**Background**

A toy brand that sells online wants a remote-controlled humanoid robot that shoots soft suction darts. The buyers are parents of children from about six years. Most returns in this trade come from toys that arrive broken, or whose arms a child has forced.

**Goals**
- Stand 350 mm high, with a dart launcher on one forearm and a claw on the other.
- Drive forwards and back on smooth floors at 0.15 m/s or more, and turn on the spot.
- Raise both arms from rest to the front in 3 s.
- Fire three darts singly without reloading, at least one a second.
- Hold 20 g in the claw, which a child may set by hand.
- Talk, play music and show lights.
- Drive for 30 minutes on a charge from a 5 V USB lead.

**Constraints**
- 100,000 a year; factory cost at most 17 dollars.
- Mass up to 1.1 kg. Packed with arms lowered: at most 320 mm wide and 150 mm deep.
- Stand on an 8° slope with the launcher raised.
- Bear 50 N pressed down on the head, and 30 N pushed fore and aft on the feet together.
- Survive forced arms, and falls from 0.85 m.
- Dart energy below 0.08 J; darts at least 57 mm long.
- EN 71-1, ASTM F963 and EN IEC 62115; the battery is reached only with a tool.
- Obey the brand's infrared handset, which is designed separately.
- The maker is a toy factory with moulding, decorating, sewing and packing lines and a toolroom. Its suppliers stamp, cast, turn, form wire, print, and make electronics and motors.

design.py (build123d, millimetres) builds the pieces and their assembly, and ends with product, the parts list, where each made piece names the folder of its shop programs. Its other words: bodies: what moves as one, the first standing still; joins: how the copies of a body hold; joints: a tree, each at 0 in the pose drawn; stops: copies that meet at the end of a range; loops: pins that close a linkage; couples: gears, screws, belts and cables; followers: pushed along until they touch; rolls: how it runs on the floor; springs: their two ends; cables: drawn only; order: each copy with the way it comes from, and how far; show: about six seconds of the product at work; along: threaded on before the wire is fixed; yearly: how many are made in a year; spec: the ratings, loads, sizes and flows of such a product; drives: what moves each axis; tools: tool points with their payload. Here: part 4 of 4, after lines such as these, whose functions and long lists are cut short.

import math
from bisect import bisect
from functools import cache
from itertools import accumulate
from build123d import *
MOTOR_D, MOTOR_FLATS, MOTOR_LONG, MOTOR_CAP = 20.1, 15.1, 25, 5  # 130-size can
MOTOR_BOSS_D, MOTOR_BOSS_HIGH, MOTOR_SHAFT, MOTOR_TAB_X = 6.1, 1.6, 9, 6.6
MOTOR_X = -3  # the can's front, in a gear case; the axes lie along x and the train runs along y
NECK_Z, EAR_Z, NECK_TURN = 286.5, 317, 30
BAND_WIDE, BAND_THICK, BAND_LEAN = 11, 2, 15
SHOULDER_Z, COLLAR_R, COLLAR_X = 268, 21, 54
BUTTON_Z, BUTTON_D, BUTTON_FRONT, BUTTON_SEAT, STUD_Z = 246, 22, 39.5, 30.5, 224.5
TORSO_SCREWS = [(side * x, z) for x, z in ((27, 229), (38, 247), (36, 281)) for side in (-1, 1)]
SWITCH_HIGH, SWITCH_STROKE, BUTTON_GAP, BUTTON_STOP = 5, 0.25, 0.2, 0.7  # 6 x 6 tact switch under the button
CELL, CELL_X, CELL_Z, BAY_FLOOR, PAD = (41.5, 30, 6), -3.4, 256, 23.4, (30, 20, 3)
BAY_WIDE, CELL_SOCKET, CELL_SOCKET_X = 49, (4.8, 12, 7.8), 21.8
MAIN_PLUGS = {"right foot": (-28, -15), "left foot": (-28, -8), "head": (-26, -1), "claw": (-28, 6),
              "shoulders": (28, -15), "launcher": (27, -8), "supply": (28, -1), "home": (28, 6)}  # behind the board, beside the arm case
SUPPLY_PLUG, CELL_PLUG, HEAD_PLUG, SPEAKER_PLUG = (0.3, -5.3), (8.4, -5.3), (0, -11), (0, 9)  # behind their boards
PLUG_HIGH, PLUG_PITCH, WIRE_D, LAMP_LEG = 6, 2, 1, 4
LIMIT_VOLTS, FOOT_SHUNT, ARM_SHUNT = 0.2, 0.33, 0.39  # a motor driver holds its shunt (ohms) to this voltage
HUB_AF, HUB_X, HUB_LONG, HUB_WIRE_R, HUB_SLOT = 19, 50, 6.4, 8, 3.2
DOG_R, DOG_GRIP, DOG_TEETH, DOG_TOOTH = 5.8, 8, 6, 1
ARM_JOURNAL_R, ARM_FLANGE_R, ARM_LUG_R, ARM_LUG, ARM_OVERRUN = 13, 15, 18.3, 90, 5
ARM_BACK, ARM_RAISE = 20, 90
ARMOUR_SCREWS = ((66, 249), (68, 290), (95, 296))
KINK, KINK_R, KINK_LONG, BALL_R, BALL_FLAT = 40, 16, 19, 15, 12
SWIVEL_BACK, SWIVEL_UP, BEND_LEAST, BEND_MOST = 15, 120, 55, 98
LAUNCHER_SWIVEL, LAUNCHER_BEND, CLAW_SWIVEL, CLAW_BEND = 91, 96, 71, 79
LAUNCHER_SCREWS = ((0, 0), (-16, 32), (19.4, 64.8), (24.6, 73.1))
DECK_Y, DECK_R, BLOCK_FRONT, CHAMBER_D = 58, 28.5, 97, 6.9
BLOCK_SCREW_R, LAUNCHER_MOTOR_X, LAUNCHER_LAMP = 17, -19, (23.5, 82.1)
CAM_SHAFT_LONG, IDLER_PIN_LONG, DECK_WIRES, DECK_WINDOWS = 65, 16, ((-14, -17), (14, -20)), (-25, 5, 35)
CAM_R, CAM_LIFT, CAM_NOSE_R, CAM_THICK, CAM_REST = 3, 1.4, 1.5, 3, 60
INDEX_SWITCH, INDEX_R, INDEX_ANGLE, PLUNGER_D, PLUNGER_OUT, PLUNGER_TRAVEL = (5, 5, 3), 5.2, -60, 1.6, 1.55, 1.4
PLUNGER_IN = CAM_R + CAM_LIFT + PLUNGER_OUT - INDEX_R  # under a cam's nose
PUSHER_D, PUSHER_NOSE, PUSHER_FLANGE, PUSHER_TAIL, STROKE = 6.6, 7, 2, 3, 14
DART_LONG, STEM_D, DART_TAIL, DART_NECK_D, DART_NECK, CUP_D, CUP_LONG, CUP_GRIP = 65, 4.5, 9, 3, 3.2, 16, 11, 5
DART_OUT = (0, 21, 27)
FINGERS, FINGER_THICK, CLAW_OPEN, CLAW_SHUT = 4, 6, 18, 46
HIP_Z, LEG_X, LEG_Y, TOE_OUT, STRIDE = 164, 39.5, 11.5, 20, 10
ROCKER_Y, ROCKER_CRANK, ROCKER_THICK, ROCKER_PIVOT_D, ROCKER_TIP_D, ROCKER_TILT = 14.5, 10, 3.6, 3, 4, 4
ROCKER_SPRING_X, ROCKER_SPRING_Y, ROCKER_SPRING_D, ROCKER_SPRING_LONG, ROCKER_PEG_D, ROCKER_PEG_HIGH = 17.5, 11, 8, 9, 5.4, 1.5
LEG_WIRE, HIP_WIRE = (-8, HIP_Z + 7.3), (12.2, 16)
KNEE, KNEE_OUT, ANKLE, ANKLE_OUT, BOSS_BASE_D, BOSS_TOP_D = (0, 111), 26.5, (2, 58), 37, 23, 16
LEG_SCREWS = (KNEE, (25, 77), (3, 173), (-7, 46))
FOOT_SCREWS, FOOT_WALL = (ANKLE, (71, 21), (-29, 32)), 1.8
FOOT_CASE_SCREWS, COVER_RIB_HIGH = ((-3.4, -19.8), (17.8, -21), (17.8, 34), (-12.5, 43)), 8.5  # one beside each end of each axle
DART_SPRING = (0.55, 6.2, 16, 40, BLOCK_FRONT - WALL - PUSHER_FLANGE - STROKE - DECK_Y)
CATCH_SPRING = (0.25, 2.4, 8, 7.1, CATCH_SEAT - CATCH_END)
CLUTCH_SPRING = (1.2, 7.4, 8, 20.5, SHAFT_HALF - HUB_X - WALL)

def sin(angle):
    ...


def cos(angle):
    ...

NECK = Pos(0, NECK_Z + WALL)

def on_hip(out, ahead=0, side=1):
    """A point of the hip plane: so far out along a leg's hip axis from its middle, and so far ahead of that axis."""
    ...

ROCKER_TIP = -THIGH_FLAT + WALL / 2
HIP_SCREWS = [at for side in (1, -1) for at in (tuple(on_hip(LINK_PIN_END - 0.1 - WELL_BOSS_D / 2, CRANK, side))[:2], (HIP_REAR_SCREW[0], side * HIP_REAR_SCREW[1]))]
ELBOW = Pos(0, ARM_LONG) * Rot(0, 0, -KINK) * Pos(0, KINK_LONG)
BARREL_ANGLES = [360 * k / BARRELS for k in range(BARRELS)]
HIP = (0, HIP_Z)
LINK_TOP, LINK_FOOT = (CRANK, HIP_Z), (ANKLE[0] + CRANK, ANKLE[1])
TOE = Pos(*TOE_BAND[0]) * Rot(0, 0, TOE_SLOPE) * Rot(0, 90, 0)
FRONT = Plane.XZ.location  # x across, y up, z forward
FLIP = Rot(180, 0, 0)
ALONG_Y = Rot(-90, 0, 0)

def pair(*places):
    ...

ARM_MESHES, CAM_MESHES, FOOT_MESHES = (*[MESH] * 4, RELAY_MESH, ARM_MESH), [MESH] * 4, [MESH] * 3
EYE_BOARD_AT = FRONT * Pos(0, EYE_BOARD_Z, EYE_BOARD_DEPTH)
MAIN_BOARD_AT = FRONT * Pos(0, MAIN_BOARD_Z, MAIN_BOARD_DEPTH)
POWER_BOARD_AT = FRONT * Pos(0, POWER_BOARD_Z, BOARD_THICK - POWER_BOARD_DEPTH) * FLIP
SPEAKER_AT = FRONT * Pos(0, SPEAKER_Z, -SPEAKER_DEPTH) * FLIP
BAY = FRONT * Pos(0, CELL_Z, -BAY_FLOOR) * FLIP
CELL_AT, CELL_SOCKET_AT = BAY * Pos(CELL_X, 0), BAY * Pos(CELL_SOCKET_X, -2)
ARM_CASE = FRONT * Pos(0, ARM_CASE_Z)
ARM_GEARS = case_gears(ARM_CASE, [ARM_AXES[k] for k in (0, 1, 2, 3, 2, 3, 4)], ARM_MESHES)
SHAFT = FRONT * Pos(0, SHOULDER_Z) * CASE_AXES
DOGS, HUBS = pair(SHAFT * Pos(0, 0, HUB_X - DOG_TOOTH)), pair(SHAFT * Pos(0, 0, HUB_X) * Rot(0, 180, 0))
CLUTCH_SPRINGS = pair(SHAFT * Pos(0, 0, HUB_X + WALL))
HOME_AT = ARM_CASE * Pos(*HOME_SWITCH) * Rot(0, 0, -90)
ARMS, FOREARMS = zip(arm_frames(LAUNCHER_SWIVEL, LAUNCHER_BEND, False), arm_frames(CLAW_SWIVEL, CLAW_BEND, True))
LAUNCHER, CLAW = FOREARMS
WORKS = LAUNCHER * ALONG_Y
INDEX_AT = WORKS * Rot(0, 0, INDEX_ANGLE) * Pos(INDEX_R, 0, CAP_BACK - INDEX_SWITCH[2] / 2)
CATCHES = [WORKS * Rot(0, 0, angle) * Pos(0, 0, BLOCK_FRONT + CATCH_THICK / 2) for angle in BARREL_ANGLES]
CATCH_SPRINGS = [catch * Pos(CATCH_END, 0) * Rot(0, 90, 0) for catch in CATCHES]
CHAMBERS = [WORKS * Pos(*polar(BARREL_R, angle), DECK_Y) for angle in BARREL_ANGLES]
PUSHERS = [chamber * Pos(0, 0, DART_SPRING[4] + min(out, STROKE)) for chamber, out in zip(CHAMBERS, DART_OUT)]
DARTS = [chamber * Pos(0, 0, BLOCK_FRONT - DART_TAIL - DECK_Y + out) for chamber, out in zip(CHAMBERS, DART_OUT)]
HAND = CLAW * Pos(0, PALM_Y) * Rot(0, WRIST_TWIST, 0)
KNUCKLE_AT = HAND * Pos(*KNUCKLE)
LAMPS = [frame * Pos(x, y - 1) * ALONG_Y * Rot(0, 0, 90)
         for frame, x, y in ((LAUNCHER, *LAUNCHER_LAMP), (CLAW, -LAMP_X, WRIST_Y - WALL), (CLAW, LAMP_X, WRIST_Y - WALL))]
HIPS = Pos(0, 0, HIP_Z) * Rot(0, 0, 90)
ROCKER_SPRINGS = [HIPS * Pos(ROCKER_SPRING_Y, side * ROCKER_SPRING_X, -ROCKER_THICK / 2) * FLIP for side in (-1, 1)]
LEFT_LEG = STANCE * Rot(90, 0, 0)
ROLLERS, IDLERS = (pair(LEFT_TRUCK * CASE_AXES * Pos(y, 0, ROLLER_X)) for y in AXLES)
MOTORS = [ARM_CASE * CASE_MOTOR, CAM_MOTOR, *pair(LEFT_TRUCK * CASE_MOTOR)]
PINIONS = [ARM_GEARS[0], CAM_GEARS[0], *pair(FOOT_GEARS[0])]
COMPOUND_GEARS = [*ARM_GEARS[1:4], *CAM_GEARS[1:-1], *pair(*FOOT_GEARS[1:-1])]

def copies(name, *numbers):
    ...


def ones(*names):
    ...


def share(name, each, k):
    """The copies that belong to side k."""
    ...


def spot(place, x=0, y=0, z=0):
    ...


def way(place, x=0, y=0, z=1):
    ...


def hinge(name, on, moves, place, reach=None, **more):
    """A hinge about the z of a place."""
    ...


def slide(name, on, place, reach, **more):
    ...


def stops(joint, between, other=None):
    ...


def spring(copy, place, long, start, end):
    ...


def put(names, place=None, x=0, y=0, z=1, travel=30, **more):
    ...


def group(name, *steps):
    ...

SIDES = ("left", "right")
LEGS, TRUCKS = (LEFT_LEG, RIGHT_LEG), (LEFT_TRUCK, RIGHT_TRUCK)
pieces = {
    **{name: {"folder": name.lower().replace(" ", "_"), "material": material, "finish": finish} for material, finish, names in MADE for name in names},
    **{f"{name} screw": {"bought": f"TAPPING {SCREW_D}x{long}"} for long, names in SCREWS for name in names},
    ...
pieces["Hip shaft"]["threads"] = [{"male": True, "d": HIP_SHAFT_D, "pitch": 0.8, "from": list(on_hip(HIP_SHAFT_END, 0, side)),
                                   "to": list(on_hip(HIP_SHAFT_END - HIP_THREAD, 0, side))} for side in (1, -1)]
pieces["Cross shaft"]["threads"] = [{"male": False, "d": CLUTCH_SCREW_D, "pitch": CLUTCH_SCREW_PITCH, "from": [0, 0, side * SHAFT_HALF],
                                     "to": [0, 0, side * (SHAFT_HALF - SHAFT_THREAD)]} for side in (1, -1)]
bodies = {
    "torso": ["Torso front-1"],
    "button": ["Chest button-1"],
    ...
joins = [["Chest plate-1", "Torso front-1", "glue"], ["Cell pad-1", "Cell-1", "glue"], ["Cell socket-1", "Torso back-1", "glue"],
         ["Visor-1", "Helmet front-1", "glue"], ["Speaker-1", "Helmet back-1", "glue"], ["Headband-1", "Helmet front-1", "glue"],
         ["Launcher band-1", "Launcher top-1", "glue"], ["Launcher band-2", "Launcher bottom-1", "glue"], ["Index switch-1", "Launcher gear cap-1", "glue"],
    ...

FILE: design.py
neck = hinge("neck", "torso", "head", FRONT * NECK * ALONG_Y, (-NECK_TURN, NECK_TURN), holds_by=["Journal ring-1", "Helmet front-1"])
claw = hinge("claw", "hand", "fingers", KNUCKLE_AT, (-CLAW_SHUT, CLAW_OPEN), holds_by=["Knuckle ring-1", "Finger-1"])
joints = [neck, hinge("shoulders", "torso", "cross shaft", SHAFT * FLIP, (-ARM_BACK, ARM_RAISE)),
          slide("button", "torso", FRONT * Pos(0, BUTTON_Z, BUTTON_SEAT), (-BUTTON_GAP - SWITCH_STROKE, 0)),  # the switch pushes it back
          hinge("rocker", "torso", "rocker", HIPS * Pos(ROCKER_Y, 0) * Rot(0, 90, 0), (-ROCKER_TILT, ROCKER_TILT))]
ends = [*stops(neck, ["Torso back-1", "Helmet back-1"], ["Torso front-1", "Helmet front-1"]), *stops(claw, ["Finger-2", "Palm socketed-1"])]
springs = [spring(f"Rocker spring-{n}", place, ROCKER_SPRING_LONG, "rocker", "torso") for n, place in enumerate(ROCKER_SPRINGS, 1)]
couples, followers, loops, drives = [], [], [], []
TIP_DRIFT = sin(TOE_OUT) - ROCKER_CRANK / on_hip(ROCKER_TIP, -ROCKER_CRANK).Y  # a rocker's tip draws in as it runs back in its flat slot

for k, side in enumerate(SIDES):
    n, name, leg_at, inward = k + 1, side.title(), LEGS[k], 1 - 2 * k
    swivel, bend = ((LAUNCHER_SWIVEL, LAUNCHER_BEND), (CLAW_SWIVEL, CLAW_BEND))[k]
    upper, shell = f"Upper arm pegged-{n}", ("Launcher top-1", "Forearm bottom-1")[k]
    armour_front, armour_back = f"{name} armour front-1", f"{name} armour back-1"
    bodies |= {
        f"{side} hub": [f"Arm hub-{n}"],
        f"{side} shoulder": [armour_front, armour_back, f"Shoulder disc-{n}", *share("Armour screw", len(ARMOUR_SCREWS), k)],
        f"{side} upper arm": [upper, f"Upper arm socketed-{n}", f"Journal ring-{n + 1}"],
        f"{side} leg": [*ones(f"{name} leg inner", f"{name} leg outer", f"{name} thigh insert"), *share("Leg screw", len(LEG_SCREWS), k)],
        f"{side} link": [f"Leg link-{n}", f"Ankle pin-{n}"],
        f"{side} foot": [*ones(f"{name} foot inner", f"{name} foot outer", f"{name} sole", f"{name} gear cover"), f"Toe cap-{n}", f"Motor-{n + 2}",
                         *copies("Gear pin", 2 * n, 2 * n + 1),
                         *share("Foot screw", len(FOOT_SCREWS), k), *share("Gear cover screw", len(FOOT_CASE_SCREWS), k)],
        f"{side} roller": [f"Output gear-{n + 1}", f"Axle-{n}", f"Roller-{n}", f"Tyre-{n}"],
        f"{side} idler": [f"Axle-{n + 2}", f"Idler wheel-{n}"],
    }
    joins += [[f"Ear disc-{n}", "Headband-1", "glue"], [f"Shoulder disc-{n}", armour_front, "glue"], [upper, f"Upper arm socketed-{n}", "glue"],
              [f"{name} thigh insert-1", f"{name} leg outer-1", "glue"],  # adhesive tape, which peels off to reach the hip nut
              [f"Toe cap-{n}", f"{name} foot outer-1", "glue"], [f"Output gear-{n + 1}", f"Axle-{n}", "press"], [f"Roller-{n}", f"Axle-{n}", "press"],
              [f"Tyre-{n}", f"Roller-{n}", "press"], [f"Idler wheel-{n}", f"Axle-{n + 2}", "press"], [f"Ankle pin-{n}", f"Leg link-{n}", "press"]]
    clutch = hinge(f"{side} clutch", "cross shaft", f"{side} shoulder", SHAFT * FLIP * Pos(0, 0, -inward * HUB_X), (-ARM_BACK - ARM_OVERRUN, ARM_RAISE + ARM_OVERRUN),
                   holds_by=[f"Clutch dog-{n}", f"Arm hub-{n}"])
    # With the elbow bent far, the forearm meets the chest before the swivel meets its stop
    turn = hinge(f"{side} swivel", f"{side} shoulder", f"{side} upper arm", ARMS[k] * Rot(inward * 90, 0, 0), (-SWIVEL_BACK - swivel, SWIVEL_UP - swivel),
                 after={f"{side} elbow": BEND_LEAST + 1 - bend}, holds_by=[f"Journal ring-{n + 1}", armour_front])
    elbow = hinge(f"{side} elbow", f"{side} upper arm", f"{side} forearm", FOREARMS[k] * FLIP, (BEND_LEAST - bend, BEND_MOST - bend),
                  holds_by=[f"Elbow ring-{2 * n - 1}", upper])
    # No motor is on the hips: the two foot drives swing and hold them, as one foot rolls ahead of the other
    hip = hinge(f"{side} hip", "torso", f"{side} leg", leg_at * Pos(*HIP), (-STRIDE, STRIDE), holds_by="load")
    joints += [clutch, slide(f"{side} hub", f"{side} shoulder", DOGS[k], (0, DOG_TOOTH)), turn, elbow, hip,
               hinge(f"{side} link", "torso", f"{side} link", leg_at * Pos(*LINK_TOP), (-STRIDE, STRIDE)),
               hinge(f"{side} ankle", f"{side} leg", f"{side} foot", leg_at * Pos(*ANKLE), (-STRIDE, STRIDE)),
               *(hinge(f"{side} {part}", f"{side} foot", f"{side} {part}", Pos(places[k].position) * Rot(0, 90, 0))
                 for part, places in (("roller", ROLLERS), ("idler", IDLERS)))]
    ends += [*stops(clutch, [armour_front, "Torso back-1"]), *stops(elbow, [upper, shell]),
             *stops(hip, [f"{name} leg inner-1", f"Leg link-{n}"]),
             *stops(turn, *([f"Upper arm {half}-{n}", armour_back] for half in ("socketed", "pegged")[::inward]))]
    loops += [{"between": [f"{side} link", f"{side} foot"], "at": spot(leg_at, *LINK_FOOT), "axis": way(leg_at)},
              {"between": [f"{side} leg", "rocker"], "type": "slot", "at": spot(leg_at, -ROCKER_CRANK, HIP_Z, -inward * ROCKER_TIP), "axis": way(leg_at),
               "along": list(Vector(-inward * TIP_DRIFT, cos(TOE_OUT)).normalized())}]  # a ball between two flat faces
    followers.append({"joint": f"{side} hub", "between": [f"Arm hub-{n}", f"Clutch dog-{n}"], "toward": -1})
    springs.append(spring(f"Clutch spring-{n}", CLUTCH_SPRINGS[k], CLUTCH_SPRING[4], f"{side} hub", "cross shaft"))

joints += [hinge("wrist", "right forearm", "hand", HAND * ALONG_Y, holds_by=["Journal ring-4", "Forearm top-1"]), claw,
           hinge("cam", "left forearm", "cam", WORKS * Pos(0, 0, DECK_Y)),  # its motor turns it one way only
           *(slide(name, body, place * Rot(0, 90, 0), (-round(PLUNGER_IN, 2), round(PLUNGER_TRAVEL - PLUNGER_IN, 2)))
             for name, body, place in (("index plunger", "left forearm", INDEX_AT), ("home plunger", "torso", HOME_AT)))]
followers += [{"joint": "index plunger", "between": ["Index plunger-1", "Index cam-1"], "toward": -1},
              {"joint": "home plunger", "between": ["Index plunger-2", "Shaft sleeve-1"], "toward": -1}]
for n, (angle, out) in enumerate(zip(BARREL_ANGLES, DART_OUT), 1):
    bodies |= {f"catch {n}": [f"Catch-{n}"], f"pusher {n}": [f"Pusher-{n}"], f"dart {n}": [f"Dart stem-{n}", f"Dart cup-{n}"]}
    joins.append([f"Dart cup-{n}", f"Dart stem-{n}", "overmould"])
    pushed = min(out, STROKE)
    joints += [slide(f"catch {n}", "left forearm", CATCHES[n - 1] * Rot(0, 90, 0), (0, CAM_LIFT)),
               slide(f"pusher {n}", "left forearm", PUSHERS[n - 1], (-pushed, STROKE - pushed)),
               slide(f"dart {n}", "left forearm", DARTS[n - 1], (-out, DART_LONG - out), comes_out=True, after={"cam": angle - CAM_REST})]
    followers += [{"joint": f"catch {n}", "between": [f"Catch-{n}", "Release cam-1"], "toward": -1},
                  {"joint": f"pusher {n}", "between": [f"Pusher-{n}", f"Dart stem-{n}"], "toward": 1}]
    springs += [spring(f"Catch spring-{n}", CATCH_SPRINGS[n - 1], CATCH_SPRING[4], f"catch {n}", "left forearm"),
                spring(f"Released dart spring-{n - 1}" if out else "Dart spring-1", CHAMBERS[n - 1], DART_SPRING[4] + pushed, "left forearm", f"pusher {n}")]


def compound(*numbers):
    return [(f"gear {g}", [f"Compound gear-{g}"], COMPOUND_GEARS[g - 1]) for g in numbers]


# Each train: its joint, the body that carries it, its last wheel, its meshes, and the gears that idle between motor and last wheel
TRAINS = (("shoulders", "torso", "Arm gear-1", ARM_MESHES,
           [*compound(1, 2, 3), ("relay gear", ["Relay gear-1"], ARM_GEARS[4]), ("arm pinion", ["Arm pinion-1"], ARM_GEARS[5])]),
          ("cam", "left forearm", "Output gear-1", CAM_MESHES, compound(4, 5, 6)),
          ("left roller", "left foot", "Output gear-2", FOOT_MESHES, compound(7, 8)),
          ("right roller", "right foot", "Output gear-3", FOOT_MESHES, compound(9, 10)))
MOTOR_RATED, MOTOR_PER_AMP, MOTOR_IDLE, MOTOR_RPM, STAGE_YIELD = 0.0007, 0.00205, 0.1, 9500, 0.92  # N m, N m/A, A, under load, of one mesh
for n, (joint, carrier, wheel, meshes, gears) in enumerate(TRAINS, 1):
    driver, ratio, axis = joint, 1, next(j["axis"] for j in joints if j["name"] == joint)
    rotor = (f"rotor {n}", [f"Pinion-{n}", f"Motor shaft-{n}"], PINIONS[n - 1])
    for (body, parts, place), (driving, driven) in zip((*gears[::-1], rotor), meshes[::-1]):
        bodies[body] = parts
        joints.append({**hinge(body, carrier, body, place), "axis": axis})
        couples.append({"follows": body, "drive": driver, "ratio": -driven / driving, "between": [parts[0], wheel]})
        driver, wheel, ratio = body, parts[0], ratio * driven / driving
    gain = ratio * STAGE_YIELD ** len(meshes)
    peak = (LIMIT_VOLTS / (FOOT_SHUNT if "roller" in joint else ARM_SHUNT) - MOTOR_IDLE) * MOTOR_PER_AMP * gain
    joins.append([f"Pinion-{n}", f"Motor shaft-{n}", "press"])
    drives.append({"joint": joint, "by": [f"Motor-{n}", f"Motor shaft-{n}"], "rated": round(MOTOR_RATED * gain, 3), "peak": round(peak, 3),
                   "speed": round(6 * MOTOR_RPM / ratio)})


def geared(n, pins, last, case):
    """Each pin takes its gears; then the train is meshed in a nest, so that it goes into its case as one."""
    return [*(group(f"on {pin}", put(pin), *(put(gear, case, 1, 0, 0) for gear in gears)) for pin, *gears in pins),
            group(f"train {n}", put([f"Motor-{n}", f"Motor shaft-{n}"]), put(f"Pinion-{n}", MOTORS[n - 1]),
                  *(put(part, case, 0, 1, 0) for part in (*(f"@on {pin}" for pin, *_ in pins), last)))]


def leg_order(k):
    side, name, n, leg_at, truck, out = SIDES[k], SIDES[k].title(), k + 1, LEGS[k], TRUCKS[k], 2 * k - 1
    return [group(f"{side} roller", put(f"Axle-{n}"), put(f"Roller-{n}", ROLLERS[k]), put(f"Tyre-{n}", ROLLERS[k]),
                  put(f"Output gear-{n + 1}", ROLLERS[k], z=-1)),
            group(f"{side} idler", put(f"Axle-{n + 2}"), put(f"Idler wheel-{n}", IDLERS[k])),
            *geared(n + 2, [(f"Gear pin-{m}", f"Compound gear-{m + 5}") for m in (2 * n, 2 * n + 1)], f"@{side} roller", truck),
            group(f"{side} truck", put(f"{name} sole-1"), put(f"@train {n + 2}", truck), put(f"@{side} idler", truck), put(f"{name} gear cover-1", truck),
                  put(share("Gear cover screw", len(FOOT_CASE_SCREWS), k), truck)),
            group(f"{side} link", put(f"Leg link-{n}"), put(f"Ankle pin-{n}", leg_at, z=-out, travel=40)),
            group(f"{side} leg", put(f"{name} leg inner-1"), put(f"@{side} link", leg_at, z=out, travel=40), put(f"{name} leg outer-1", leg_at, z=out, travel=40),
                  put(share("Leg screw", len(LEG_SCREWS), k), leg_at, z=-out, travel=40),
                  put(f"{name} foot inner-1", leg_at, z=-out, travel=50), put(f"@{side} truck", leg_at, z=out, travel=80),
                  put(f"{name} foot outer-1", leg_at, z=out, travel=50),
                  put(share("Foot screw", len(FOOT_SCREWS), k), leg_at, z=-out, travel=50), put(f"Toe cap-{n}", leg_at * TOE, travel=70))]


def in_turn(*steps):
    """Each step for the left side, then for the right."""
    return [put(name.format(n=k + 1, side=SIDES[k], name=SIDES[k].title()), places[k], z=z, travel=travel)
            for name, places, z, travel in steps for k in range(2)]


OUTWARD = pair(LEFT_LEG * FLIP)
order = [
    *leg_order(0), *leg_order(1),
    group("legs", put("Hip frame bottom-1"), put(copies("Rocker spring", 1, 2), HIPS), put("Rocker-1", HIPS), put("Hip shaft-1", HIPS),
          put(copies("Link pin", 1, 2), HIPS),
          put("Hip frame top-1", HIPS), put(share("Hip frame screw", len(HIP_SCREWS), 0), HIPS),
          *in_turn(("@{side} leg", OUTWARD, 1, 40), ("Hip washer-{n}", OUTWARD, 1, 30), ("Hip nut-{n}", OUTWARD, 1, 30),
                   ("{name} thigh insert-1", OUTWARD, 1, 20))),
    *(group(f"catch {n}", put(f"Catch-{n}"), put(f"Catch spring-{n}", place)) for n, place in enumerate(CATCH_SPRINGS, 1)),
    group("works", put("Barrel block-1"), put(copies("Pusher", 1, 2, 3), WORKS, z=-1, travel=50),
          put(["Dart spring-1", *copies("Released dart spring", 1, 2)], WORKS, z=-1, travel=50),
          put(["Motor-2", "Motor shaft-2"], WORKS, z=-1), put("Launcher deck-1", WORKS, z=-1), put("Pinion-2", WORKS, z=-1), put("Idler pin-1", WORKS, z=-1),
          put("Cam shaft-1", WORKS, z=-1, travel=70),
          *(put(gear, WORKS, z=-1) for gear in (*copies("Compound gear", 4, 5, 6), "Output gear-1", "Launcher gear cap-1")),
          *(put(part, WORKS, z=-1) for part in (copies("Deck screw", 1, 2), "Index cam-1")),
          put(ones("Index switch", "Index plunger"), WORKS, z=-1),
          put("Release cam-1", WORKS), *(put(f"@catch {n}", WORKS) for n in (1, 2, 3)), put("Muzzle plate-1", WORKS), put("Muzzle ring-1", WORKS, travel=40)),
    *(group(f"upper arm {n}", put(f"Upper arm socketed-{n}"), put(f"Upper arm pegged-{n}", arm), put(f"Journal ring-{n + 1}", arm, 0, -1, 0))
      for n, arm in enumerate(ARMS, 1)),
    group("left arm", put("Launcher bottom-1"), *(put(part, LAUNCHER, travel=70)
                                                  for part in ("Elbow ring-2", "@upper arm 1", "Elbow ring-1", "@works", "Lamp-1",
                                                               "Launcher top-1", "Launcher band-1")),
          put(share("Launcher screw", len(LAUNCHER_SCREWS), 0), LAUNCHER, z=-1, travel=40), put("Launcher band-2", LAUNCHER, z=-1, travel=40)),
    group("fingers", put("Finger-1"), put("Finger pin-1", HAND), *(put(name, HAND) for name in copies("Finger", 2, 3, 4))),
    group("hand", put("Palm socketed-1"), *(put(part, HAND, travel=40)
                                            for part in ("Knuckle pin-1", "Knuckle ring-1", "@fingers", "Knuckle ring-2", "Palm pegged-1")),
          put("Wrist ring-1", HAND, 0, -1, 0),
          put("Journal ring-4", HAND, 0, -1, 0), put(copies("Lamp", 2, 3), HAND, 0, -1, 0)),
    group("right arm", put("Forearm top-1"), *(put(part, CLAW, travel=60)
                                               for part in ("Elbow ring-4", "@upper arm 2", "Elbow ring-3", "@hand", "Forearm bottom-1")),
          put(copies("Forearm screw", 1, 2, 3), CLAW, travel=40)),
    group("cross shaft", put("Cross shaft-1"), put("Arm gear-1", SHAFT, travel=80), put("Shaft sleeve-1", SHAFT, z=-1, travel=90),
          *in_turn(("Clutch dog-{n}", DOGS, 1, 60), ("Arm hub-{n}", DOGS, 1, 30), ("Clutch spring-{n}", DOGS, 1, 20), ("Clutch screw-{n}", DOGS, 1, 15))),

    *geared(1, (("Gear pin-1", "Compound gear-1"), ("Arm pin-1", "Compound gear-2", "Relay gear-1"), ("Arm pin-2", "Compound gear-3", "Arm pinion-1")),
            "@cross shaft", ARM_CASE),
    group("shoulders", put("Arm case back-1"), put("@train 1", FRONT), put(["Index switch-2", "Index plunger-2"], FRONT), put("Arm case front-1", FRONT),
          put(copies("Bearing screw", 1, 2), FRONT, z=-1),
          *in_turn(("{name} armour back-1", [FRONT] * 2, -1, 50), ("@{side} arm", [FRONT] * 2, 1, 60), ("{name} armour front-1", [FRONT] * 2, 1, 50),
                   ("Shoulder disc-{n}", [FRONT] * 2, 1, 10)),
          put(share("Armour screw", 2 * len(ARMOUR_SCREWS), 0), FRONT, z=-1, travel=40)),
    group("back", put("Torso back-1"), put("Power board-1", FRONT), put(copies("Board screw", 5, 6), FRONT),
          *(put(part, FRONT, z=-1) for part in ("Cell socket-1", "Cell-1", "Cell pad-1", "Battery cover-1", copies("Cover screw", 1, 2)))),
    group("face", put("Helmet front-1"), put("Visor-1", FRONT, z=-1), put("Eye board-1", FRONT, z=-1), put(copies("Board screw", 7, 8), FRONT, z=-1)),
    group("nape", put("Helmet back-1"), put("Speaker-1", FRONT)),
    *(group(f"dart {n}", put(f"Dart stem-{n}"), put(f"Dart cup-{n}", WORKS)) for n in (1, 2, 3)),
    put("Torso front-1"), put("Chest plate-1", FRONT),
    *(put(part, FRONT, z=-1, travel=50) for part in ("Chest button-1", "Main board-1", copies("Board screw", 1, 2, 3, 4), "@shoulders",
                                                     copies("Arm case screw", 1, 2, 3))),
    put("Pelvis front-1", FRONT, travel=50), put("@legs", FRONT, z=-1, travel=60),
    # All leads are plugged into the back of the main board here, while the torso is open
    *(put(part, FRONT, z=-1, travel=50) for part in ("@back", share("Torso screw", len(TORSO_SCREWS), 0), "Pelvis back-1", copies("Pelvis screw", 1, 2))),
    put("Journal ring-1", FRONT, 0, 1, 0), put("@face", FRONT, travel=40),
    put("Headband-1", FRONT, z=-1, turn={"at": spot(FRONT, 0, EAR_Z), "axis": [1, 0, 0], "angle": -BAND_LEAN}),
    put("@nape", FRONT, z=-1, travel=40), put(copies("Helmet screw", 1, 2), FRONT, z=-1), *in_turn(("Ear disc-{n}", DOGS, 1, 10)),
    put("@dart 1", WORKS, travel=40, aside={"Catch-1": way(WORKS, CAM_LIFT, 0, 0)}), put(["@dart 2"], WORKS), put(["@dart 3"], WORKS),
]


def cable(route, d, colour, offset=0, parted=False):
    """A cable along (body, place) stations, laid so far beside that line."""
    points, side, through = [place.position for _, place in route], Vector(1, 0.2, 0.1), []
    for k, ((body, _), point) in enumerate(zip(route, points)):
        ahead = sum(((b - a) / (b - a).length ** 2 for a, b in zip(points[max(k - 1, 0):], points[max(k, 1):k + 2])), Vector()).normalized()
        side = (side - ahead * side.dot(ahead)).normalized()
        through.append([body, [round(v, 2) for v in point + side * offset * (k < len(route) - 1 or not parted)], [round(v, 3) for v in ahead]])
    return {"d": d, "finish": f"{colour} plastic", "through": through}


def on(body, frame, *points):
    return [(body, frame * Pos(*point)) for point in points]


def leads(route, plus=(), minus=(), hand=-1):
    """A red and a black wire that run together, and part for their terminals."""
    return [cable([*route, *tail], WIRE_D, colour, way_ * WIRE_D / 2, bool(tail)) for tail, colour, way_ in ((plus, "red", hand), (minus, "black", -hand))]


def behind(body, board, plug):
    return on(body, board, (*plug, -PLUG_HIGH - 2), (*plug, -PLUG_HIGH))


def pole(plug, poles, *numbers):
    """The place of a socket's pole, or the middle of several. Pole 1 lies toward the board's -x."""
    return plug[0] + PLUG_PITCH * (sum(numbers) / len(numbers) - (poles + 1) / 2), plug[1]


def from_plug(name, poles=2, numbers=(1, 2)):
    return behind("torso", MAIN_BOARD_AT, pole(MAIN_PLUGS[name], poles, *numbers))[::-1]


def to_poles(body, board, plug, poles):
    """The end of a wire on each pole of a socket."""
    return [behind(body, board, pole(plug, poles, n))[1:] for n in range(1, poles + 1)]


def down_arm(k, lift=0):
    """From the chest through hub, swivel and elbow."""
    side, x, outlet = SIDES[k], 1 - 2 * k, ARMS[k] * ELBOW * Rot(0, 0, KINK - (BEND_LEAST + BEND_MOST) / 2)
    slot = SHOULDER_Z + HUB_WIRE_R
    return [*on("torso", FRONT, (x * 35.5, 266, 7 + lift), (x * 39.5, 273, 4.5 + lift)),
            *on(f"{side} shoulder", FRONT, (x * 46.5, slot, lift), (x * 52.5, slot, lift), (x * 60, slot + 1, lift), (x * 69, slot + 1, lift)),
            *on(f"{side} upper arm", ARMS[k], (0, -15, lift), (0, 0, lift), (0, 24, lift)),
            *on(f"{side} upper arm", outlet, (6.2, -4, lift), (4.8, 5, lift), (0.8, 14, lift))]


def down_leg(k):
    """From the chest through waist, hip frame, thigh and ankle, to the motor's terminals."""
    side, x, foot = SIDES[k], 1 - 2 * k, f"{SIDES[k]} foot"
    truck, end = TRUCKS[k], MOTOR_X + MOTOR_LONG
    route = [*from_plug(foot), *on("torso", FRONT, (-25.5, 241 + 4 * x, 3.5), (-20.5, 231, -5 - 1.5 * x), (-19, 219, -8.5 - 1.5 * x), (-14.5, 207.5, -5.5 - 1.5 * x),
                                   (-10, 199, -4.5 - 1.5 * x), (-6 + 7.5 * x, 191, -9)),
             *on("torso", HIPS, (11.5, -13.5 * x, 20.5), (HIP_WIRE[0], -HIP_WIRE[1] * x, 13.5), (13.2, -20 * x, 8.4)),
             *on(f"{side} leg", LEGS[k], (*LEG_WIRE, 13 * x), (-8, HIP_Z + 4.5, 6 * x), (-9, HIP_Z - 6, 3 * x), (-9, KNEE[1], 3 * x), (-8, 64, 0),
                 (-2.5, 52, 0), (2, 41, 0)),
             *on(foot, LEGS[k], (2.5, 34, 3 * x)), *on(foot, truck, (x * (end + 3), -3, 15))]
    return leads(route, on(foot, truck, (x * (end + 4.5), 0, 10), (x * (end + 3), 0, MOTOR_TAB_X)),
                 on(foot, truck, (x * (end + 7), 0, 6), (x * (end + 6.5), 0, -2), (x * (end + 3), 0, -MOTOR_TAB_X)))


def lamp_legs(body, place):
    return [on(body, place, (side * 1.25, 0, 0.2 - LAMP_LEG)) for side in (1, -1)]


def cell_leads(route, tails=((), (), ())):
    """Plus, minus and the thermistor's wire."""
    return [cable([*route, *tail], WIRE_D, colour, k * WIRE_D, bool(tail)) for k, (colour, tail) in enumerate(zip(("red", "black", "white"), tails), -1)]


def switch_tabs(body, place):
    return [on(body, place, (INDEX_SWITCH[0] + 1.9, side * 1.5, 0)) for side in (1, -1)]


# Rails. USB, 5 V, 0.3 A, feeds the charger on the power board, which charges only between 0 and 45 C of the cell's thermistor and lights a lamp.
# The cell, 3.7 V, 600 mAh, 3 A, feeds all else through a 2 A resettable fuse and a 4 A transistor that the slide switch turns on;
# that switch also stops every drive. With every motor held and the voice on, the robot draws 1.95 A; plugs and 26 AWG wires bear 2 A.
# Motors, 3.7 V, 0.44 A running: two HR8833 dual bridges, and a pair of wires to each. The bridges hold each foot to 0.61 A, and
# shoulders and launcher together to 0.51 A. The controller reads the feet's shunts, and stops a foot that stays at its limit for a second;
# it stops shoulders and launcher if their switch doesn't answer in time.
# Lamps of launcher and wrist, 5 mA each: one transistor, with a resistor and a pair of wires for each arm.
# The index switch lies across the launcher's lamp, whose line the controller reads: when it opens, the lamp lights again and the bridge
# brakes the cam between two catches.
# Eyes, infrared receiver and voice chip, which drives the speaker (0.5 W): a supply pair and three signal cores through the neck to the eye board.
# The supply lead enters the main board by a JST EH plug (2.5 mm pitch, 3 A); the boards' other harness plugs are JST PH (2 mm) and don't mate with it.
# That lead's PH end goes onto the power board before the back is brought to the torso.
# Poles, counted from 1; leads between boards run pole to pole. Supply and claw: plus, minus. Cell: plus, minus, thermistor.
# Launcher: motor, motor, lamp minus, lamp plus. Head: plus, minus, eyes, receiver, voice. Red is plus, and goes to a lamp's anode.
# Each limb is closed with its leads soldered and plugs crimped on. The arms' leads are laid between shell halves and into the hubs' slots;
# the legs' plugs pass the windows of thigh and hip frame. Hot-melt holds each pair beside its terminals
(MOTOR_WIRES, LAMP_WIRES), TAB_Y = DECK_WIRES, DECK_Y + MOTOR_LONG + 3
INDEX_TABS, HEAD_POLES = switch_tabs("left forearm", INDEX_AT), to_poles("head", EYE_BOARD_AT, HEAD_PLUG, 5)
UP_DECK = (10.5, -16, 41.5), (*LAMP_WIRES, DECK_Y - 7), (*LAMP_WIRES, DECK_Y + 6), (16.5, -15, 74), (20.5, -8, 78)
UP_NECK = [*on("torso", FRONT, (-21, 260, 7.5), (-15, 268.5, 9.5), (-7, 272.5, 11.5), (-2.5, 279, 10.5), (-2, 282.4, 5.5), (-0.6, 287.3, 1), (0.5, 295.5, -1)),
           *on("head", FRONT, (0.5, 302.5, -2))]
cables = [
    *cell_leads([*on("torso", CELL_AT, (CELL[0] / 2, -13, 3)), *on("torso", CELL_SOCKET_AT, (-1.3, -9.8, 3.5), (0, -CELL_SOCKET[1] / 2, 3.9))]),
    *cell_leads([*on("torso", CELL_SOCKET_AT, (0, CELL_SOCKET[1] / 2, 3.9)),
                 *on("torso", BAY, (CELL_SOCKET_X, 8, 3), (CELL_SOCKET_X, 11.3, -1.5), (20, 13.5, -6.5), (13, 17.5, -8.2))],
                to_poles("torso", POWER_BOARD_AT, CELL_PLUG, 3)),
    *leads([*from_plug("supply"), *on("torso", FRONT, (27, 251, 0), (23, 241, -9), (14, 232, -14.8), (5, 232.5, -15.3))],
           *to_poles("torso", POWER_BOARD_AT, SUPPLY_PLUG, 2)[::-1]),  # this socket is turned round, with pole 1 toward +x
    *leads([*from_plug("home"), *on("torso", FRONT, (28, 260, 0), (25, 258, -9), (15, 256, -16), (-7, 254, -16), (-16, 251, -11), (-17.5, 250.5, -4))],
           *switch_tabs("torso", HOME_AT)),
    *leads([*from_plug("shoulders"), *on("torso", FRONT, (25, 236.5, 5.5), (21, 231, 8.5), (21.5, 226.5, 13.5))],
           on("torso", ARM_CASE, (24, 2.5, 13), (24.8, 0, MOTOR_TAB_X)), on("torso", ARM_CASE, (25, 4.5, 12), (26, 4.5, 1), (24.8, 0.5, -MOTOR_TAB_X))),
    *down_leg(0), *down_leg(1),
    *leads([*from_plug("launcher", 4, (1, 2)), *on("torso", FRONT, (28, 249, 5.5), (33, 254, 5.5)), *down_arm(0, -0.5),
            *on("left forearm", WORKS, (-6, -11, 27), (*MOTOR_WIRES, DECK_Y - 12), (*MOTOR_WIRES, DECK_Y + 5), (-16, -15, TAB_Y - 5))],
           on("left forearm", WORKS, (LAUNCHER_MOTOR_X, -MOTOR_TAB_X, TAB_Y)),
           on("left forearm", WORKS, (LAUNCHER_MOTOR_X - 1, -7, TAB_Y + 3), (LAUNCHER_MOTOR_X, MOTOR_TAB_X, TAB_Y))),
    *leads([*from_plug("launcher", 4, (3, 4)), *on("torso", FRONT, (33, 253, 7)), *down_arm(0, 0.5), *on("left forearm", WORKS, (3, -9, 27))], *INDEX_TABS, hand=1),
    *(cable([*tab, *on("left forearm", WORKS, *((x + 0.5 * side, y + 0.3 * side, z) for x, y, z in UP_DECK)), *leg_], WIRE_D, colour)
      for tab, leg_, side, colour in zip(INDEX_TABS, lamp_legs("left forearm", LAMPS[0]), (1, -1), ("red", "black"))),
    *leads([*from_plug("claw"), *down_arm(1), *on("right forearm", CLAW, (-3, 32), (-12, 48))], *lamp_legs("right forearm", LAMPS[1])),
    *(cable([*start, *on("right forearm", CLAW, (-11, 51.5, z), (0, 49, z), (11, 51.5, z)), *end], WIRE_D, colour)
      for start, end, z, colour in zip(lamp_legs("right forearm", LAMPS[1]), lamp_legs("right forearm", LAMPS[2]), (-1.25, 1.25), ("red", "black"))),
    *leads([*from_plug("head", 5, (1, 2)), *UP_NECK], *HEAD_POLES[:2]),
    cable([*from_plug("head", 5, (3,)), *UP_NECK, *HEAD_POLES[3]], 1.4, "grey", PLUG_PITCH, parted=True),  # three cores, on poles 3 to 5
    *leads([*behind("head", EYE_BOARD_AT, SPEAKER_PLUG)[::-1], *on("head", FRONT, (7, 321, -1), (7, 312, -2))], on("head", SPEAKER_AT, (1.6, 11.2, -4.1)),
           on("head", SPEAKER_AT, (-1.6, 11.2, -4.1))),
]

product = {
    "name": "Dart-shooting toy robot",
    "yearly": 100000,
    "pieces": pieces, "bodies": bodies, "joins": joins, "joints": joints, "stops": ends, "loops": loops, "couples": couples,
    "followers": followers, "springs": springs,
    "drives": drives, "cables": cables, "order": order,
    "tools": [{"on": "Palm pegged-1", "at": spot(HAND, 0, 40), "payload_kg": 0.02}],
    "rolls": {"along": [0, -1, 0], "wheels": [[f"{side} {part}", f"{rim}-{n}"] for n, side in enumerate(SIDES, 1)
                                              for part, rim in (("roller", "Tyre"), ("idler", "Idler wheel"))]},
    "show": [{"light": True, "seconds": 0.3},
             {"move": {"roll": 40, "left hip": STRIDE - 2, "neck": -20, "shoulders": -10}, "seconds": 0.8},
             {"move": {"roll": 100, "left hip": 2 - STRIDE, "neck": 20, "shoulders": 60, "claw": -30, "wrist": 60}, "seconds": 1.4},
             {"move": {"roll": 140, "left hip": 0, "neck": 10, "shoulders": 10, "right elbow": 15, "right swivel": -40, "left elbow": -10, "left swivel": -10},
              "seconds": 1.2},
             {"move": {"cam": -CAM_REST}, "seconds": 0.5},
             {"move": {"dart 1": DART_LONG}, "seconds": 0.3},
             {"move": {"cam": -120 - CAM_REST, "claw": 15}, "seconds": 0.5},
             {"move": {"dart 3": DART_LONG - DART_OUT[2]}, "seconds": 0.2},
             {"move": {"cam": -240 - CAM_REST, "wrist": 0}, "seconds": 0.5},
             {"move": {"dart 2": DART_LONG - DART_OUT[1]}, "seconds": 0.2},
             {"move": {"cam": -360}, "seconds": 0.3}],
    "spec": {"grams": 830, "volts": 3.7},
}
